**Background**

A builder of pallet conveyors for assembly lines needs a pneumatic stopper cylinder. It stands under the track, blocks a pallet by its front edge and drops out of the way on command. The builder buys on a yearly call-off contract. It wants one fixed type that fits its present cross plates and that its customers' fitters can overhaul.

**Goals**

- Stop a 30 kg pallet arriving at 15 m/min. The pallets carry steel-faced buffers that give at least 1 mm.
- Release the first pallet of a queue of ten, each pushing about 30 N, on 0.6 MPa air.
- Stroke 30 mm, +1.4/0, at 50 to 500 mm/s, ten cycles a minute over two shifts.
- Allow position switches to be added later without opening the cylinder.
- Let fitters renew the moving seals with ordinary hand tools.

**Constraints**

- It hangs under a cross plate on four M5 bolts on a 40 mm square. Whatever rises above the plate's underside must pass a 46 mm hole.
- Pallet undersides run 55 mm above the plate's underside. Raised, the stopper must overlap the pallet by at least 20 mm; lowered, it must clear it by at least 5 mm.
- Room below the plate: 60 mm wide, 65 mm deep, 100 mm high. Air connections are G1/8 and must face one side.
- Switches clamp with M2.5 square nuts, 5 x 1.6 mm.
- Mass at most 1 kg, since a fitter holds it overhead with one hand.
- Filtered, unoiled air up to 1.0 MPa, proof 1.5 MPa; -10 to +60 °C, indoors.
- Volume 5,000 a year. Works cost at most €35 each.
- The maker is a small pneumatic-cylinder shop with its own machining. New tooling may cost €15,000 in all, and one fitter should assemble a unit in ten minutes.

**Design reasoning**

**What the pallet does to the stopper**

A 30 kg pallet at 0.25 m/s carries ½ x 30 x 0.25² = 0.94 J. Over 1 mm of springy buffer the peak force is 2 x 0.94 / 0.001, or about 1.9 kN. I put it at the tip, the worst height. Ten cycles a minute over two shifts is some 2.4 million blows a year, so stresses must stay well below yield.

The queue pushes steadily with 300 N, and the stopper must slide down under it.

The heights nearly fix themselves. The raised tip must be at least 75 mm above the plate's underside and the lowered tip at most 50 mm. With a 30 mm stroke the raised tip may lie between 75 and 80 mm. I take 78 mm.

**A plain rod, not a lever**

A tilting lever with its own shock absorber would stop pallets more softly, but it must fit the 46 mm hole and the €35. The pallets already bring a buffer, so a rigid round rod is enough.

The rod is 25 mm. The tip load acts 68.8 mm above the middle of the guide bush: 1,900 x 68.8 = 131 N m, or 85 MPa in the rod. A 20 mm rod would see 166 MPa, which C45 carries. But a pallet that has lost its buffer strikes with an estimated 4.6 kN, which would bend a 20 mm rod at about 400 MPa. The 25 mm rod sees about 210 MPa.

**Enough pull to get out from under a queue**

With the rod raised, the bush and the piston's guide ring are 48 mm apart. A side force F at the tip puts 2.44 F on the bush and 1.44 F on the ring. For 300 N, with friction of 0.2 at the pallet, 0.1 in the bush and 0.2 at the ring, the drag is 60 + 73 + 86 = 219 N. Seals add perhaps 115 N, so about 335 N is needed.

- A 40 mm bore with a 25 mm rod has 766 mm² on the rod side: 459 N at 0.6 MPa.
- A 32 mm bore gives only 188 N and fails.
- A 50 mm bore would cut into the bolt counterbores on the 40 mm square.

A return spring would save one connection. But it must beat the same seal friction, and taking 115 N off the pull leaves 344 N, which is hardly any margin. So air drives both ways: 754 N up, 459 N down, with no gearing between piston and rod.

**Loading the piston from below**

The collar that guides the rod must pass the 46 mm hole, so it is 44 mm across. If the piston went in from the top, the collar's thread would have to be wider than the bore, say M42. That leaves a seat 0.7 mm wide, which the tightening force alone would load to about 170 MPa, the yield of the body.

I therefore make the thread M38 x 1.5, narrower than the bore, and put the piston in through the base. The seat becomes 2.7 mm wide and 350 mm² in area. Tightened to 100 N m, the collar presses it with about 16 kN, or 46 MPa. The blow makes 1,900 x 76 = 144 N m there, which adds or takes 42 MPa at most. The piston, pressed up against the collar by air at 1.0 MPa, takes another 1,257 / 350 = 3.6 MPa. Together that is all of the 46 MPa. The guide ring carries part of the moment, but its share and the scatter of the tightening force must be worked out before release; until then it isn't shown that the seat stays shut.

The base is closed by a 5.4 mm plug on a spiral retaining ring 0.79 mm thick. With the same metal below it, a standard 1.75 mm circlip would need a groove that ends practically at the lower port. The light ring leaves nearly 0.9 mm of metal there. At proof pressure the plug pushes with 1.5 x 1,320 = 1,980 N, about 20 MPa on the groove.

**One profile for barrel, bolts, ports and switches**

A body milled from solid wastes metal and machine time, and a die-casting die would use up the tooling budget. An extrusion in 6063-T6 gives everything that runs lengthwise: a 48 mm barrel, four bolt lobes, a port rib 17 mm wide and 6 mm proud, and a slotted switch rail. The shop saws it to 86 mm, bores, drills, taps, hones and hard anodises it. The hard bore suits unoiled air. A steel body of this shape would be about 0.5 kg heavier and break the mass limit.

The base steps from 42 to 41 to 40 mm through shallow cones, so that the O-ring and the piston seal are squeezed gradually and pass the ring groove untouched.

Each port ends in a 3 mm drilling, set 1.5 mm toward the middle to clear plug and collar. At 500 mm/s the piston takes 0.63 litres a second, which is 89 m/s through the drilling, well below the speed of sound.

**Guiding and sealing the rod**

The collar is turned from 6061-T6 and anodised black. It holds a bought 25 x 28 x 35 mm bush of steel, bronze and PTFE, which needs no oil. The blow puts 4.6 kN on it, or 5.3 MPa. A stainless ring pressed in above keeps it from working out. A U-cup below the bush seals the rod, and an O-ring keeps pressure from the set screw's hole.

The rod is C45, induction hardened, ground and hard chromed against wear.

**The piston stack**

Piston and backing plate are clamped between the rod's shoulder and an M10 x 1.25 nut, with the magnet trapped loosely between them. Both turned pieces are aluminium, so the magnet's field reaches a switch outside. The acetal guide ring takes 2.7 kN at the blow, about 17.5 MPa.

Two identical urethane rings snap into dovetails and stand 1 mm proud as end stops, so there is one mould and no gluing. Both ends of the piston stack are relieved to 37 mm, which keeps the drillings open at the ends of travel. The stroke comes out at 30.6 mm.

**Bought parts and connections**

Bush, seals, O-rings, guide ring, magnet, retaining ring, nut, washer and set screw are all bought. Valve, throttles, hoses, switches and M5 bolts are the buyer's. There is no wiring inside.

**Putting it together, and opening it again**

1. Press bush and face ring into the collar, and fit rod seal and O-ring.
2. Screw the collar into the body on threadlocker with a pin spanner, and lock it with the set screw.
3. Build the piston stack on the rod, holding the rod by its 21 mm flats while the nut is tightened to 15 N m.
4. Push the rod in from the base, tip first.
5. Fit the plug and the retaining ring, test, and apply the label.

To renew the moving seals, a fitter lifts out the retaining ring with a screwdriver and pushes the plug out with the rod. The rod seal comes out with a hook. The collar stays in place.

**Check against the brief**

- Stopping the pallet: rod and bush hold by calculation, with 85 MPa where normalised C45 yields at 305 MPa, and 5.3 MPa where such bushes carry 140 MPa. That the collar seat stays shut is still to be shown, as said above. The mounting sees 1.8 kN a bolt, against a proof load of 8.2 kN for class 8.8; the tightening torque is still to be worked out. To be tested at the piston joint: the nut clamps with about 7.5 kN and the blow puts 39 N m on the shoulder, so one side of it may lift briefly. The nut's torque must first be raised until the sum keeps it shut.
- Release under the queue: 459 N against about 335 N; friction to be tested.
- Stroke: 30.6 mm as drawn, within 30 to 31.4 mm; tolerances and the bumpers' give must still be added up. Speed range: to be tested.
- Duty: to be tested, above all the guide ring, the seals and the collar at its thread relief, where fatigue must be calculated first.
- Switches: the slot takes the nut; switching through the wall is to be tested.
- Seal change with hand tools: met for the piston's seal and guide ring. Seating a new rod seal in its groove, 69 mm up from the base, is to be tested.
- Bolts and connections: met, with 5.5 mm holes for M5 on the 40 mm square and both G1/8 ports in the rib.
- Cross-plate hole: met, 44 mm in 46 mm.
- Heights: met. Raised overlap is 23 mm, 21 mm of it below the tip's chamfer; lowered clearance is 7.6 mm.
- Room: met by the cylinder alone, about 52 x 58 x 86 mm in 60 x 65 x 100 mm, without the buyer's hose fittings and switches. Whether these must fit into the 7 mm of depth and 8 mm of width left is a question to the buyer.
- Mass: met; the pieces add up to about 0.9 kg, of 1 kg allowed.
- Pressure: to be tested at proof. The barrel wall behind the switch slot, 2.5 mm at the plug's seat, sees about 12 MPa; behind the lower port 1.1 mm is left, and the thinnest spot is the 0.9 mm between that port and the ring groove.
- Temperature: to be tested.
- Works cost and tooling: not costed; at 5,000 a year both need quotes, against €35 and €15,000. The extrusion, the stock bush and seals and the shared bumper serve them.
- Assembly in ten minutes: to be tested.

Three weak spots stay open, and the buyer must be asked about each. A pallet without its buffer opens the collar seat on one side and loads the other to about 150 MPa, close to yield, so it is outside the rating; can one reach the stopper? There is no wiper, so dust on the rod reaches the bush; a dusty track would need one. Nothing but air holds the rod up, and it may sink when vented; if that mustn't free a pallet, a lock has to be added.

design.py (build123d, millimetres) builds the pieces and their assembly, and ends with product, the parts list, where each made piece names the folder of its shop programs. Its other words: bodies: what moves as one, the first standing still; joins: how the copies of a body hold; joints: a tree, each at 0 in the pose drawn; holds_by: the pair that keeps a setting, or hand, or load; flexible: thin and springy; stops: copies that meet at the end of a range; order: each copy with the way it comes from, and how far; show: about six seconds of the product at work; stands: false if it is held, hung or bolted down; mounted: what a wall, door or bench holds; yearly: how many are made in a year; spec: the ratings, loads, sizes and flows of such a product; turn: leaves its place by turning; drives: what moves each axis; tools: tool points with their payload.

FILE: design.py
"""Pneumatic stopper cylinder: 40 bore, 30 stroke, double acting, round rod, drawn with the rod raised."""

from math import cos, pi, radians, sqrt, tan

from build123d import *


# Ratings
BORE = 40  # H8
RATED_BAR, MOST_BAR = 6, 10
MOST_SPEED = 500
PALLET_KG, PALLET_BLOW = 30, 1900  # at 15 m/min; the stopper is rigid, and the pallet must carry a buffer that gives 1 mm or more

# Edges and fits
EDGE = 0.3
LEAD = 0.5
SEAL_LEAD = 1.5  # length of a cone that a seal passes, LEAD deep
PILOT_PLAY = 0.08
CORD, GLAND_DEPTH, GLAND_W = 1.5, 1.2, 2  # static O-rings, squeezed by a fifth
GASKET_BORE, PLUG_SEAL_BORE = 32.5, 38.5

# Body: the extrusion
BODY_W, BODY_H = 52, 86
OVER_CORNERS = 69
BARREL_D = 48
LOBE_FROM, LOBE_FLANK = 16, 30  # where a lobe's flat begins, and the slope of its flank
LOBE_R, VALLEY_R = 1.5, 2
RIB_W, RIB_H, RIB_R, RIB_ROOT_R = 17, 6, 1, 3
RIB_FACE = BODY_W / 2 + RIB_H
RIB_FOOT = 24.5  # from the axis to the flat valleys beside the rib
RAIL_W, RAIL_R = 8.8, 0.4
SLOT_MOUTH = 3.5
SLOT_W, SLOT_DEPTH, SLOT_LIP = 6, 3, 1.1  # takes a switch's DIN 562 M2.5 square nut, 5 x 1.6

# Body: mounting, for ISO 4762 M5 through-bolts
BOLT_SQUARE, BOLT_HOLE = 40, 5.5
COUNTERBORE_D, COUNTERBORE_DEPTH = 9, 7

# Body: G1/8 ports to ISO 228, and the set screw
PORT_D, PORT_PITCH, PORT_DRILL = 9.728, 0.907, 8.8
PORT_THREAD, PORT_DEPTH = 7.4, 10.4  # full thread and hole, for ISO 16030 pneumatic studs
TAP_LEAD = 1.6  # of a bottoming tap, form E, beyond the full thread
PORT_TAPPED = PORT_THREAD + TAP_LEAD
PORT_Z = (8, 60.5)
AIRWAY_D, AIRWAY_SHIFT = 3, 1.5  # set toward the middle, clear of plug and collar
AIRWAY_Z = (PORT_Z[0] + AIRWAY_SHIFT, PORT_Z[1] - AIRWAY_SHIFT)
SCREW_D, SCREW_PITCH, SCREW_L, SCREW_Z = 4, 0.7, 10, 70.5
SCREW_KEY, SCREW_SOCKET = 2, 2.3

# Body: the collar's thread and pilot, narrower than the bore so that the collar has a broad seat
THREAD_D, THREAD_PITCH, THREAD_DEPTH = 38, 1.5, 13
THREAD_CORE = THREAD_D - THREAD_PITCH
PILOT_D, PILOT_TOP, GASKET_LEAD = 35, 66.5, 2.2

# Body: the base, where the piston goes in; its seal passes groove and airway untouched
MOUTH_D, MOUTH_TOP, PLUG_SEAT_D, PLUG_SEAT_TOP = 42, 2.6, 41, 11.2
CLIP_T, CLIP_WALL, CLIP_GROOVE_D, CLIP_GROOVE_W = 0.79, 3, 43.5, 1  # light-duty spiral retaining ring VHM-42 and its groove
CLIP_GAP, CLIP_NOTCH_R = 6, 1.8  # a notch at each end takes a screwdriver

# Bottom plug: z = 0 on the retaining ring; its flared rim stops in the cone that leads its O-ring in
PLUG_D, PLUG_Z = PLUG_SEAT_D - PILOT_PLAY, 2.5
CLIP_Z = PLUG_Z - CLIP_T
PLUG_T, PLUG_GLAND_Z = 5.4, 2.2
PLUG_RIM_D, PLUG_RIM_H = 41.8, 0.3
PLUG_FLARE_TOP = PLUG_RIM_H + SEAL_LEAD * (PLUG_RIM_D - PLUG_D) / (MOUTH_D - PLUG_SEAT_D)

# Rod: z = 0 at its shoulder
ROD_D, ROD_PROUD = 25, 50
ROD_GROUND_D = ROD_D - 0.07  # f7 once it carries 20 microns of chrome
TIP_L, TIP_ANGLE = 2, 30
TIP_IN = TIP_L * tan(radians(TIP_ANGLE))
STUD_D, STUD_PLAY, STUD_L, ROOT_R = 14, 0.04, 7.5, 0.6
NUT_D, NUT_PITCH, NUT_FLATS, NUT_H = 10, 1.25, 16, 8.4  # ISO 4032, at 15 N m
WASHER_D, WASHER_BORE, WASHER_T = 20, 10.5, 2  # ISO 7089
STUD_RELIEF_D, STUD_RELIEF_W, STUD_END = 8.2, 2.5, 19.7
ROD_FLATS, ROD_FLATS_L = 21, 9  # below the rod seal, for jaws 6 thick that hold the rod against the nut

# Collar: z = 0 at its shoulder on the body
# Tightened to 100 N m on threadlocker, it presses its seat with 16 kN, or 46 MPa; the pallet's blow adds or takes 42 MPa at most
COLLAR_D, COLLAR_H, COLLAR_CHAMFER = 44, 28, 1
RING_D, RING_T, RING_PRESS = 36, 3, 0.06
ROD_WAY_D = 25.5
SPIGOT_L = 24
RELIEF_R = 1.5  # a half-round relief behind the thread
NECK_D, NECK_TOP, NECK_BOTTOM = 36, -12, -18  # the set screw bears here
PIN_HOLE_D, PIN_HOLE_DEPTH, PIN_HOLE_Z, PIN_HOLE_ANGLES = 6, 4.5, 14, (0, 90)  # for a pin spanner, at the back
DRILL_POINT = 118
COLLAR_GLAND_Z = -22.2
BUSH_D, BUSH_L, BUSH_PRESS = 28, 35, 0.05  # ISO 3547 wrapped bush in an H7 seat
BUSH_Z = COLLAR_H - RING_T - BUSH_L - EDGE
CUP_D, CUP_H, CUP_GROOVE_W, CUP_GROOVE_Z = 31, 4, 4.5, -17
CUP_LIP, CUP_HEEL, CUP_PRESS = 0.9, 1.6, 0.3

# Piston: z = 0 at its underside
PISTON_D, PISTON_H = 39.6, 14.8
SKIRT_D, SKIRT_H = 37, 2  # relieved, so that the airway stays open
HUB_TOP = 18
POCKET_D, POCKET_DEPTH = 24, 12  # takes the nut and its socket
WEAR_GROOVE_D, WEAR_GROOVE_W, WEAR_GROOVE_Z = 36.9, 4.15, 3.9  # ISO 10766, 4 x 1.55
WEAR_T, WEAR_H, WEAR_GAP = 1.52, 3.9, 1.5
SEAL_GROOVE_D, SEAL_GROOVE_W, SEAL_GROOVE_Z = 32, 3.25, 9.5
SEAL_H, SEAL_WAIST, SEAL_PRESS = 3, 2.2, 0.45
MAGNET_D, MAGNET_BORE, MAGNET_T = 38, 28, 3
HUB_D = MAGNET_BORE - 0.2
PLATE_T = 3.5
BUMPER_D, BUMPER_BORE, BUMPER_T, BUMPER_SUNK = 34, 27, 2.5, 1.5  # urethane, 95 Shore A
DOVETAIL, BUMPER_DRAFT = 15, 2
NOTCHES, NOTCH_R, NOTCH_DEPTH = 4, 2.5, 0.7  # let air past a bumper that rests on its stop
DOVETAIL_MOUTH = BUMPER_D - 2 * BUMPER_SUNK * tan(radians(DOVETAIL))

# Label, round the front corner
LABEL_T, LABEL_H, LABEL_Z = 0.15, 29, 28
LABEL_END_X, LABEL_END_Y = -19, -17.5

# Heights in the product, rod raised
COLLAR_TOP = BODY_H + COLLAR_H
TIP_Z = COLLAR_TOP + ROD_PROUD
FLOOR_Z, BORE_TOP = PLUG_Z + PLUG_T, BODY_H - SPIGOT_L
SHOULDER_Z = BORE_TOP - BUMPER_T
PLATE_Z = SHOULDER_Z + BUMPER_SUNK - PLATE_T
PISTON_Z = PLATE_Z - HUB_TOP
STROKE = round(PISTON_Z - (BUMPER_T - BUMPER_SUNK) - FLOOR_Z, 2)  # near the middle of 30 +1.4/0
WASHER_Z = PISTON_Z + POCKET_DEPTH - WASHER_T
ROD_L = TIP_Z - SHOULDER_Z
CORNER_CUT = BODY_W - OVER_CORNERS / sqrt(2)


def half_section(*corners):
    """The half section of a round piece about Z, from its corners as (diameter, z)."""
    with BuildSketch(Plane.XZ) as section:
        with BuildLine():
            Polyline([(d / 2, z) for d, z in corners], close=True)
        make_face()
    return section.sketch


def groove(inner_d, outer_d, z, width):
    """The half section of a square groove that begins at z."""
    return half_section((inner_d, z), (outer_d, z), (outer_d, z + width), (inner_d, z + width))


def rims(part, *places):
    """The circular edges about Z at the given (diameter, z)."""
    circles = part.edges().filter_by(GeomType.CIRCLE)
    return [e for e in circles for d, z in places if abs(e.radius - d / 2) < 1e-4 and (e.arc_center - Vector(0, 0, z)).length < 1e-4]


def corner_square():
    """The square that bounds the lobes, with its corners cut off and blended."""
    with BuildSketch() as square:
        Rectangle(BODY_W, BODY_W)
        chamfer(square.vertices(), CORNER_CUT)
        fillet(square.vertices(), LOBE_R)
    return square.sketch


def body_profile():
    """The outline of the extrusion: barrel, four bolt lobes, port rib and switch rail."""
    side = BODY_W / 2
    root = LOBE_FROM - (side - LOBE_FROM) * tan(radians(LOBE_FLANK))

    def on_barrel(v):
        return abs(Vector(v).length - BARREL_D / 2) < 1e-4

    def in_valley(v):
        return abs(v.Y + RIB_FOOT) < 1e-4

    def off_middle(v):
        return min(abs(v.X), abs(v.Y))

    with BuildSketch() as profile:
        with PolarLocations(0, 4):
            Polygon((LOBE_FROM, root), (side, LOBE_FROM), (side, side), (LOBE_FROM, side), (root, LOBE_FROM), align=None)
        add(corner_square(), mode=Mode.INTERSECT)
        Circle(BARREL_D / 2)
        Rectangle(2 * LOBE_FROM, RIB_FOOT, align=(Align.CENTER, Align.MAX))
        Rectangle(RIB_W, RIB_FACE, align=(Align.CENTER, Align.MAX))
        fillet([v for v in profile.vertices() if abs(off_middle(v) - LOBE_FROM) < 1e-4], LOBE_R)
        fillet([v for v in profile.vertices() if on_barrel(v) and off_middle(v) > RAIL_W / 2], VALLEY_R)
        fillet([v for v in profile.vertices() if in_valley(v) and abs(v.X) > RIB_W / 2 + 1e-4], RIB_R)
        fillet([v for v in profile.vertices() if in_valley(v) and abs(v.X) < RIB_W / 2 + 1e-4], RIB_ROOT_R)
        fillet(profile.vertices().group_by(Axis.Y)[0], RIB_R)
        with Locations((-side, 0)):
            inward = (Align.MIN, Align.CENTER)
            Rectangle(SLOT_DEPTH, RAIL_W, align=inward)
            Rectangle(SLOT_DEPTH, SLOT_MOUTH, align=inward, mode=Mode.SUBTRACT)
            with Locations((SLOT_LIP, 0)):
                Rectangle(SLOT_DEPTH - SLOT_LIP, SLOT_W, align=inward, mode=Mode.SUBTRACT)
        fillet([v for v in profile.vertices() if v.X < 0 and off_middle(v) < RAIL_W / 2 + 1e-4], RAIL_R)
    return profile.sketch


def make_body():
    with BuildPart() as body:
        extrude(body_profile(), amount=BODY_H)
        # From the base: mouth, plug seat and bore, with a lead-in cone before each of the last two
        revolve(half_section(
            (0, 0), (MOUTH_D, 0), (MOUTH_D, MOUTH_TOP), (PLUG_SEAT_D, MOUTH_TOP + SEAL_LEAD), (PLUG_SEAT_D, PLUG_SEAT_TOP),
            (BORE, PLUG_SEAT_TOP + SEAL_LEAD), (BORE, BORE_TOP), (0, BORE_TOP),
        ), Axis.Z, mode=Mode.SUBTRACT)
        revolve(groove(BORE, CLIP_GROOVE_D, CLIP_Z, CLIP_GROOVE_W), Axis.Z, mode=Mode.SUBTRACT)
        # From the top: the collar's thread, the gasket's lead-in cone and the pilot
        revolve(half_section(
            (0, BODY_H), (THREAD_D, BODY_H), (THREAD_D, BODY_H - THREAD_DEPTH), (THREAD_CORE, BODY_H - THREAD_DEPTH),
            (THREAD_CORE, PILOT_TOP + GASKET_LEAD), (PILOT_D, PILOT_TOP), (PILOT_D, BORE_TOP), (0, BORE_TOP),
        ), Axis.Z, mode=Mode.SUBTRACT)
        chamfer(rims(body, (MOUTH_D, 0), (PILOT_D, BORE_TOP), (THREAD_D, BODY_H)), EDGE)
        # Bolt holes
        for end in (Plane.XY.offset(BODY_H), Plane.YX):
            with Locations(end), GridLocations(BOLT_SQUARE, BOLT_SQUARE, 2, 2):
                Hole(BOLT_HOLE / 2, BODY_H / 2)
                CounterSinkHole(COUNTERBORE_D / 2, COUNTERBORE_D / 2 + EDGE, COUNTERBORE_DEPTH, 90)
        # Ports, airways and the set screw's hole
        with Locations(Plane.XZ.offset(RIB_FACE)):
            with Locations([(0, z) for z in PORT_Z]):
                Hole(PORT_DRILL / 2, PORT_DEPTH)
                CounterSinkHole(PORT_D / 2, PORT_D / 2 + EDGE, PORT_TAPPED, 90)
            with Locations([(0, z) for z in AIRWAY_Z]):
                Hole(AIRWAY_D / 2, RIB_FACE)
            with Locations((0, SCREW_Z)):
                Hole(SCREW_D / 2, RIB_FACE)
    return body.part


def make_collar():
    pilot_d, ring_floor = PILOT_D - PILOT_PLAY, COLLAR_H - RING_T
    point_l = PIN_HOLE_D / 2 / tan(radians(DRILL_POINT / 2))
    with BuildPart() as collar:
        # Pilot, neck, thread, relief and head; inside, the seats of face ring and bush
        revolve(half_section(
            (ROD_WAY_D, -SPIGOT_L), (pilot_d, -SPIGOT_L), (pilot_d, NECK_BOTTOM), (NECK_D, NECK_BOTTOM + LEAD), (NECK_D, NECK_TOP),
            (THREAD_D, NECK_TOP + COLLAR_CHAMFER), (THREAD_D, 0), (COLLAR_D, 0), (COLLAR_D, COLLAR_H),
            (RING_D, COLLAR_H), (RING_D, ring_floor), (BUSH_D, ring_floor), (BUSH_D, BUSH_Z), (ROD_WAY_D, BUSH_Z),
        ), Axis.Z)
        with Locations((0, 0, -RELIEF_R)):
            Torus(THREAD_D / 2, RELIEF_R, mode=Mode.SUBTRACT)
        revolve(groove(PILOT_D - 2 * GLAND_DEPTH, PILOT_D, COLLAR_GLAND_Z, GLAND_W), Axis.Z, mode=Mode.SUBTRACT)
        revolve(groove(ROD_D, CUP_D, CUP_GROOVE_Z, CUP_GROOVE_W), Axis.Z, mode=Mode.SUBTRACT)
        chamfer(rims(collar, (COLLAR_D, COLLAR_H)), COLLAR_CHAMFER)
        chamfer(rims(collar, (pilot_d, -SPIGOT_L), (ROD_WAY_D, -SPIGOT_L), (BUSH_D, ring_floor)), LEAD)
        chamfer(rims(collar, (RING_D, COLLAR_H)), EDGE)
        # Spanner holes
        with Locations([Rot(0, 0, angle) for angle in PIN_HOLE_ANGLES]), Locations(Location((COLLAR_D / 2, 0, PIN_HOLE_Z), (0, 90, 0))):
            CounterSinkHole(PIN_HOLE_D / 2, PIN_HOLE_D / 2 + LEAD, PIN_HOLE_DEPTH, 90)
            with Locations((0, 0, -PIN_HOLE_DEPTH - point_l / 2)):
                Cone(0, PIN_HOLE_D / 2, point_l, mode=Mode.SUBTRACT)
    return collar.part


def make_face_ring():
    """Pressed into the collar's mouth, it keeps the bush from working out."""
    with BuildPart() as ring:
        with BuildSketch():
            Circle((RING_D + RING_PRESS) / 2)
        extrude(amount=RING_T)
        Hole(ROD_WAY_D / 2)
        chamfer(ring.edges().filter_by(GeomType.CIRCLE), EDGE)
    return ring.part


def make_rod():
    stud_d, thread_top = STUD_D - STUD_PLAY, -STUD_L - STUD_RELIEF_W
    with BuildPart() as rod:
        revolve(half_section(
            (0, -STUD_END), (NUT_D, -STUD_END), (NUT_D, thread_top), (STUD_RELIEF_D, thread_top), (STUD_RELIEF_D, -STUD_L),
            (stud_d, -STUD_L), (stud_d, 0), (ROD_GROUND_D, 0), (ROD_GROUND_D, ROD_L - TIP_L), (ROD_GROUND_D - 2 * TIP_IN, ROD_L), (0, ROD_L),
        ), Axis.Z)
        chamfer(rims(rod, (NUT_D, -STUD_END)), (NUT_D - STUD_RELIEF_D) / 2)
        chamfer(rims(rod, (stud_d, -STUD_L), (ROD_GROUND_D, 0)), LEAD)
        fillet(rims(rod, (stud_d, 0)), ROOT_R)
        with BuildSketch(), PolarLocations(ROD_FLATS / 2, 2):
            Rectangle(ROD_D, ROD_D, align=(Align.MIN, Align.CENTER))
        extrude(amount=ROD_FLATS_L, mode=Mode.SUBTRACT)
    return rod.part


def make_piston():
    gland_d, gland_floor = STUD_D + 2 * GLAND_DEPTH, HUB_TOP - GLAND_W
    with BuildPart() as piston:
        # Skirt, lands and the magnet's hub; inside, the O-ring's gland, the nut's pocket and the bumper's dovetail
        revolve(half_section(
            (DOVETAIL_MOUTH, 0), (SKIRT_D, 0), (SKIRT_D, SKIRT_H), (PISTON_D, SKIRT_H), (PISTON_D, PISTON_H), (HUB_D, PISTON_H),
            (HUB_D, HUB_TOP), (gland_d, HUB_TOP), (gland_d, gland_floor), (STUD_D, gland_floor), (STUD_D, POCKET_DEPTH),
            (POCKET_D, POCKET_DEPTH), (POCKET_D, BUMPER_SUNK), (BUMPER_D, BUMPER_SUNK),
        ), Axis.Z)
        revolve(groove(WEAR_GROOVE_D, BORE, WEAR_GROOVE_Z, WEAR_GROOVE_W), Axis.Z, mode=Mode.SUBTRACT)
        revolve(groove(SEAL_GROOVE_D, BORE, SEAL_GROOVE_Z, SEAL_GROOVE_W), Axis.Z, mode=Mode.SUBTRACT)
        chamfer(rims(piston, (SKIRT_D, 0), (PISTON_D, SKIRT_H), (PISTON_D, PISTON_H), (HUB_D, HUB_TOP), (gland_d, HUB_TOP)), EDGE)
    return piston.part


def make_magnet_plate():
    """Closes the magnet's groove and carries the upper bumper."""
    floor = PLATE_T - BUMPER_SUNK
    with BuildPart() as plate:
        revolve(half_section(
            (STUD_D, 0), (SKIRT_D, 0), (SKIRT_D, PLATE_T), (DOVETAIL_MOUTH, PLATE_T), (BUMPER_D, floor), (STUD_D, floor),
        ), Axis.Z)
        chamfer(rims(plate, (SKIRT_D, 0), (SKIRT_D, PLATE_T)), EDGE)
        chamfer(rims(plate, (STUD_D, floor)), ROOT_R)
    return plate.part


def make_bumper():
    top_d = BUMPER_D - 2 * BUMPER_T * tan(radians(DOVETAIL))
    top_bore = BUMPER_BORE - 2 * BUMPER_T * tan(radians(BUMPER_DRAFT))
    with BuildPart() as bumper:
        revolve(half_section((BUMPER_BORE, 0), (BUMPER_D, 0), (top_d, BUMPER_T), (top_bore, BUMPER_T)), Axis.Z)
        with Locations((0, 0, BUMPER_T - NOTCH_DEPTH + NOTCH_R)), PolarLocations(BUMPER_D / 2, NOTCHES, start_angle=45):
            Cylinder(NOTCH_R, BUMPER_D / 2, rotation=(0, 90, 0), mode=Mode.SUBTRACT)
    return bumper.part


def make_bottom_plug():
    with BuildPart() as plug:
        revolve(half_section((0, 0), (PLUG_RIM_D, 0), (PLUG_RIM_D, PLUG_RIM_H), (PLUG_D, PLUG_FLARE_TOP), (PLUG_D, PLUG_T), (0, PLUG_T)), Axis.Z)
        chamfer(rims(plug, (PLUG_D, PLUG_T)), EDGE)
        revolve(groove(PLUG_SEAT_D - 2 * GLAND_DEPTH, PLUG_SEAT_D, PLUG_GLAND_Z, GLAND_W), Axis.Z, mode=Mode.SUBTRACT)
    return plug.part


def make_label():
    with BuildPart() as label:
        with BuildSketch():
            add(corner_square())
            offset(amount=LABEL_T)
            add(corner_square(), mode=Mode.SUBTRACT)
            with Locations((LABEL_END_X, LABEL_END_Y)):
                Rectangle(BODY_W, BODY_W, align=Align.MAX, mode=Mode.INTERSECT)
        extrude(amount=LABEL_H)
    return label.part


# Bought parts


def make_guide_bush():
    with BuildPart() as bush:
        with BuildSketch():
            Circle((BUSH_D + BUSH_PRESS) / 2)
        extrude(amount=BUSH_L)
        chamfer(bush.edges().filter_by(GeomType.CIRCLE), LEAD)
        Hole(ROD_D / 2)
        chamfer(rims(bush, (ROD_D, 0), (ROD_D, BUSH_L)), EDGE)
    return bush.part


def make_rod_seal():
    """A U-cup with its lips down, toward the pressure; they are drawn free, into rod and groove."""
    inner, outer = ROD_D - 2 * CUP_PRESS, CUP_D + 2 * CUP_PRESS
    middle, crotch = (ROD_D + CUP_D) / 2, CUP_H - CUP_HEEL
    with BuildPart() as seal:
        revolve(half_section(
            (ROD_D, 0), (inner + 2 * CUP_LIP, 0), (middle - CUP_LIP, crotch), (middle + CUP_LIP, crotch), (outer - 2 * CUP_LIP, 0),
            (CUP_D, 0), (outer, LEAD), (CUP_D, crotch), (CUP_D, CUP_H), (ROD_D, CUP_H), (ROD_D, crotch), (inner, LEAD),
        ), Axis.Z)
    return seal.part


def make_piston_seal():
    """A two-way seal with a round crown, drawn free, into the bore; z = 0 is its middle."""
    crown = BORE / 2 + SEAL_PRESS - SEAL_H / 2
    with BuildPart() as seal:
        with BuildSketch(Plane.XZ):
            with Locations((crown, 0)):
                Circle(SEAL_H / 2)
                RectangleRounded(crown - SEAL_GROOVE_D / 2, SEAL_WAIST, LEAD, align=(Align.MAX, Align.CENTER))
        revolve(axis=Axis.Z)
    return seal.part


def make_wear_ring():
    with BuildPart() as ring:
        with BuildSketch():
            Circle(WEAR_GROOVE_D / 2 + WEAR_T)
        extrude(amount=WEAR_H)
        Hole(WEAR_GROOVE_D / 2)
        with Locations((0, WEAR_GROOVE_D / 2, WEAR_H / 2)):
            Box(WEAR_GAP, 2 * WEAR_H, 3 * WEAR_H, rotation=(0, 45, 0), mode=Mode.SUBTRACT)
    return ring.part


def make_magnet():
    with BuildPart() as magnet:
        with BuildSketch():
            Circle(MAGNET_D / 2)
        extrude(amount=MAGNET_T)
        Hole(MAGNET_BORE / 2)
    return magnet.part


def o_ring(bore):
    with BuildPart() as ring:
        Torus((bore + CORD) / 2, CORD / 2)
    return ring.part


def make_collar_gasket():
    return o_ring(GASKET_BORE)


def make_plug_seal():
    return o_ring(PLUG_SEAL_BORE)


def make_stud_seal():
    return o_ring(STUD_D)


def make_retaining_ring():
    outer_r = CLIP_GROOVE_D / 2
    with BuildPart() as clip:
        with BuildSketch():
            Circle(outer_r)
            Circle(outer_r - CLIP_WALL, mode=Mode.SUBTRACT)
            Rectangle(CLIP_GAP, CLIP_GROOVE_D, align=(Align.CENTER, Align.MIN), mode=Mode.SUBTRACT)
            with Locations([(x, sqrt(outer_r**2 - x**2)) for x in (-CLIP_GAP / 2, CLIP_GAP / 2)]):
                Circle(CLIP_NOTCH_R, mode=Mode.SUBTRACT)
        extrude(amount=CLIP_T)
    return clip.part


def make_piston_nut():
    corners = NUT_FLATS / cos(radians(30))
    bevel = (corners - NUT_FLATS) / 2 * tan(radians(30))
    with BuildPart() as nut:
        with BuildSketch():
            RegularPolygon(corners / 2, 6)
        extrude(amount=NUT_H)
        revolve(half_section(
            (NUT_D, 0), (NUT_FLATS - EDGE, 0), (corners + EDGE, bevel), (corners + EDGE, NUT_H - bevel), (NUT_FLATS - EDGE, NUT_H), (NUT_D, NUT_H),
        ), Axis.Z, mode=Mode.INTERSECT)
    return nut.part


def make_piston_washer():
    with BuildPart() as washer:
        with BuildSketch():
            Circle(WASHER_D / 2)
        extrude(amount=WASHER_T)
        Hole(WASHER_BORE / 2)
    return washer.part


def make_set_screw():
    with BuildPart() as screw:
        with BuildSketch():
            Circle(SCREW_D / 2)
        extrude(amount=-SCREW_L)
        chamfer(rims(screw, (SCREW_D, -SCREW_L)), LEAD)
        with BuildSketch():
            RegularPolygon(SCREW_KEY / 2, 6, major_radius=False)
        extrude(amount=-SCREW_SOCKET, mode=Mode.SUBTRACT)
    return screw.part


def at_height(z, flipped=False):
    return Location((0, 0, z), (180 if flipped else 0, 0, 0))


if __name__ == "__main__":
    bumper = make_bumper()
    assembly = Compound(children=[
        at_height(0) * make_body(),  # Body-1
        at_height(PLUG_Z) * make_bottom_plug(),  # Bottom plug-1
        at_height(PLUG_Z + PLUG_GLAND_Z + GLAND_W / 2) * make_plug_seal(),  # Plug seal-1
        at_height(CLIP_Z) * make_retaining_ring(),  # Retaining ring-1
        at_height(BODY_H) * make_collar(),  # Collar-1
        at_height(BODY_H + BUSH_Z) * make_guide_bush(),  # Guide bush-1
        at_height(COLLAR_TOP - RING_T) * make_face_ring(),  # Face ring-1
        at_height(BODY_H + CUP_GROOVE_Z + CUP_GROOVE_W - CUP_H) * make_rod_seal(),  # Rod seal-1
        at_height(BODY_H + COLLAR_GLAND_Z + GLAND_W / 2) * make_collar_gasket(),  # Collar gasket-1
        Location((0, -NECK_D / 2 - SCREW_L, SCREW_Z), (90, 0, 0)) * make_set_screw(),  # Set screw-1
        at_height(LABEL_Z) * make_label(),  # Label-1
        at_height(SHOULDER_Z) * make_rod(),  # Rod-1
        at_height(PLATE_Z) * make_magnet_plate(),  # Magnet plate-1
        at_height(PISTON_Z) * make_piston(),  # Piston-1
        at_height(PISTON_Z + PISTON_H) * make_magnet(),  # Magnet-1
        at_height(PISTON_Z + SEAL_GROOVE_Z + SEAL_GROOVE_W / 2) * make_piston_seal(),  # Piston seal-1
        at_height(PISTON_Z + WEAR_GROOVE_Z) * make_wear_ring(),  # Wear ring-1
        at_height(PLATE_Z - GLAND_W / 2) * make_stud_seal(),  # Stud seal-1
        at_height(WASHER_Z) * make_piston_washer(),  # Piston washer-1
        at_height(WASHER_Z - NUT_H) * make_piston_nut(),  # Piston nut-1
        at_height(SHOULDER_Z) * bumper,  # Bumper-1
        at_height(PISTON_Z + BUMPER_SUNK, flipped=True) * bumper,  # Bumper-2
    ])

UP, DOWN = [0, 0, 1], [0, 0, -1]
NEWTONS_A_BAR = pi * BORE**2 / 40

product = {
    "name": "Pneumatic stopper cylinder, 40 bore x 30 stroke",
    "yearly": 5000,
    "pieces": {
        "Body": {"folder": "body", "material": "aluminium 6063-T6", "finish": "grey anodised",
                 "threads": [{"male": False, "d": THREAD_D, "pitch": THREAD_PITCH, "from": [0, 0, BODY_H], "to": [0, 0, BODY_H - THREAD_DEPTH]}]},
        "Collar": {"folder": "collar", "material": "aluminium 6061-T6", "finish": "black anodised",
                   "threads": [{"male": True, "d": THREAD_D, "pitch": THREAD_PITCH, "from": [0, 0, -2 * RELIEF_R], "to": [0, 0, NECK_TOP]}]},
        "Face ring": {"folder": "face_ring", "material": "stainless steel 303", "finish": "stainless steel"},
        "Rod": {"folder": "rod", "material": "steel C45", "finish": "chrome"},
        "Piston": {"folder": "piston", "material": "aluminium 6061-T6", "finish": "aluminium"},
        "Magnet plate": {"folder": "magnet_plate", "material": "aluminium 6061-T6", "finish": "aluminium"},
        "Bottom plug": {"folder": "bottom_plug", "material": "aluminium 6061-T6", "finish": "aluminium"},
        "Bumper": {"folder": "bumper", "material": "TPU", "finish": "#d9a441 plastic"},
        "Label": {"folder": "label", "material": "PET", "finish": "#dcdcdc plastic"},
        "Guide bush": {"bought": "wrapped plain bush ISO 3547 25x28x35, steel-backed bronze and PTFE", "material": "steel", "finish": "bronze", "grams": 33},
        "Rod seal": {"bought": "pneumatic U-cup rod seal 25x31x4, NBR 75, 16 bar", "material": "rubber NBR", "finish": "black rubber", "grams": 1},
        "Piston seal": {"bought": "double-acting pneumatic piston seal 40x32x3, NBR 75, 16 bar", "material": "rubber NBR", "finish": "black rubber", "grams": 1.5},
        "Wear ring": {"bought": "scarf-cut piston guide ring for a 40 bore and a groove 4 wide, acetal", "material": "acetal (POM)", "finish": "white plastic", "grams": 1, "flexible": True},
        "Magnet": {"bought": "bonded NdFeB ring magnet 38x28x3, axially magnetised", "material": "bonded NdFeB", "finish": "#4a342a plastic", "grams": 9},
        "Collar gasket": {"bought": f"ORING {GASKET_BORE}x{CORD}", "material": "rubber NBR"},
        "Plug seal": {"bought": f"ORING {PLUG_SEAL_BORE}x{CORD}", "material": "rubber NBR"},
        "Stud seal": {"bought": f"ORING {STUD_D}x{CORD}", "material": "rubber NBR"},
        "Retaining ring": {"bought": "internal spiral retaining ring VHM-42, light duty, single turn, for a 42 bore, section 3x0.79", "material": "spring steel", "finish": "blackened steel", "grams": 2.2, "flexible": True},
        "Piston washer": {"bought": f"ISO7089 M{NUT_D}"},
        "Piston nut": {"bought": f"ISO4032 M{NUT_D}x{NUT_PITCH}"},
        "Set screw": {"bought": f"ISO4026 M{SCREW_D}x{SCREW_L}"},
    },
    "bodies": {
        "cylinder": ["Body-1", "Bottom plug-1", "Plug seal-1", "Retaining ring-1", "Collar-1", "Guide bush-1", "Face ring-1",
                     "Rod seal-1", "Collar gasket-1", "Set screw-1", "Label-1"],
        "rod": ["Rod-1", "Magnet plate-1", "Piston-1", "Magnet-1", "Piston seal-1", "Wear ring-1", "Stud seal-1", "Piston nut-1",
                "Piston washer-1", "Bumper-1", "Bumper-2"],
    },
    "joins": [
        ["Guide bush-1", "Collar-1", "press"],
        ["Face ring-1", "Collar-1", "press"],
        ["Bumper-1", "Magnet plate-1", "snap"],
        ["Bumper-2", "Piston-1", "snap"],
        ["Piston nut-1", "Rod-1", "glue"],  # medium-strength threadlocker
        ["Collar-1", "Body-1", "glue"],  # medium-strength threadlocker, at 100 N m
        ["Set screw-1", "Body-1", "glue"],  # low-strength threadlocker, at 1 N m
        ["Label-1", "Body-1", "glue"],  # its own adhesive
    ],
    # Only air holds the slide, and the rod may sink when vented; the seal under holds_by keeps it from spinning idly.
    "joints": [{"name": "lift", "type": "turn-slide", "on": "cylinder", "moves": "rod", "at": [0, 0, BODY_H + BUSH_Z + BUSH_L / 2], "axis": UP,
                "range": {"slide": [-STROKE, 0], "turn": [-180, 180]}, "holds_by": ["Rod seal-1", "Rod-1"]}],
    "stops": [
        {"joint": "lift.slide", "at": 0, "between": ["Bumper-1", "Collar-1"]},
        {"joint": "lift.slide", "at": -STROKE, "between": ["Bumper-2", "Bottom plug-1"]},
    ],
    # The only supply is air, from an outside 5/2 valve: the lower port raises the rod, the upper lowers it.
    # The ratings are the upward ones, before friction; downward it gives 61% of them
    "drives": [{"joint": "lift.slide", "by": ["Body-1", "Piston-1"], "rated": round(RATED_BAR * NEWTONS_A_BAR),
                "peak": round(MOST_BAR * NEWTONS_A_BAR), "speed": MOST_SPEED, "brake": False}],
    "tools": [{"on": "Rod-1", "at": [0, 0, TIP_Z], "payload_kg": PALLET_KG}],
    "order": [
        {"put": ["Body-1"]},
        {"group": "collar", "steps": [
            {"put": ["Collar-1"]},
            {"put": ["Guide bush-1"], "from": UP, "travel": 45},
            {"put": ["Face ring-1"], "from": UP, "travel": 10},
            {"put": ["Rod seal-1"], "from": DOWN, "travel": 15},
            {"put": ["Collar gasket-1"], "from": DOWN, "travel": 10},
        ]},
        {"put": ["@collar"], "from": UP, "travel": 30},
        {"put": ["Set screw-1"], "from": [0, -1, 0], "travel": 18},
        {"group": "piston", "steps": [
            {"put": ["Piston-1"]},
            {"put": ["Piston seal-1"], "from": UP, "travel": 12},
            {"put": ["Wear ring-1"], "from": DOWN, "travel": 12},
            {"put": ["Magnet-1", "Stud seal-1"], "from": UP, "travel": 10},
        ]},
        {"group": "plate", "steps": [
            {"put": ["Magnet plate-1"]},
            {"put": ["Bumper-1"], "from": UP, "travel": 10},
        ]},
        {"group": "rod", "steps": [
            {"put": ["Rod-1"]},
            {"put": ["@plate"], "from": DOWN, "travel": 25},
            {"put": ["@piston"], "from": DOWN, "travel": 25},
            {"put": ["Piston washer-1"], "from": DOWN, "travel": 18},
            {"put": ["Piston nut-1"], "from": DOWN, "travel": 15},
            {"put": ["Bumper-2"], "from": DOWN, "travel": 10},
        ]},
        {"put": ["@rod"], "from": DOWN, "travel": 170},
        {"group": "plug", "steps": [
            {"put": ["Bottom plug-1"]},
            {"put": ["Plug seal-1"], "from": UP, "travel": 10},
        ]},
        {"put": ["@plug"], "from": DOWN, "travel": 15},
        {"put": ["Retaining ring-1"], "from": DOWN, "travel": 10},
        {"put": ["Label-1"], "from": [-1, -1, 0], "travel": 15},
    ],
    "show": [
        {"move": {"lift.slide": -STROKE}, "seconds": 0.8},
        {"move": {"lift.slide": -STROKE}, "seconds": 0.8},
        {"move": {"lift.slide": 0}, "seconds": 0.6},
        {"move": {"lift.turn": 90}, "seconds": 1.4},
        {"move": {"lift.slide": -STROKE}, "seconds": 0.8},
        {"move": {"lift.slide": -STROKE}, "seconds": 0.8},
        {"move": {"lift.slide": 0}, "seconds": 0.6},
    ],
    "stands": False,
    "mounted": ["Body-1"],
    "spec": {
        "grams": 850,
        "size": [BODY_W, BODY_W + RIB_H, TIP_Z],
        "mates": [["Body-1", "G1/8"], ["Body-1", f"holes {BOLT_SQUARE}"]],
        "loads": [
            {"on": "Rod-1", "newtons": PALLET_BLOW, "way": [1, 0, 0], "at": [-ROD_D / 2, 0, TIP_Z - TIP_L]},
            {"in": "Body-1", "bar": MOST_BAR},
        ],
        # Each port fills and vents one closed room: under the piston, and round the rod.
        "flows": [
            {"of": "air", "bar": MOST_BAR, "in": [0, 1 - RIB_FACE, PORT_Z[0]], "out": [0, 0, FLOOR_Z + STROKE / 2], "bore": AIRWAY_D},
            {"of": "air", "bar": MOST_BAR, "in": [0, 1 - RIB_FACE, PORT_Z[1]], "out": [0, (BORE + SKIRT_D) / 4, AIRWAY_Z[1]]},
        ],
    },
}
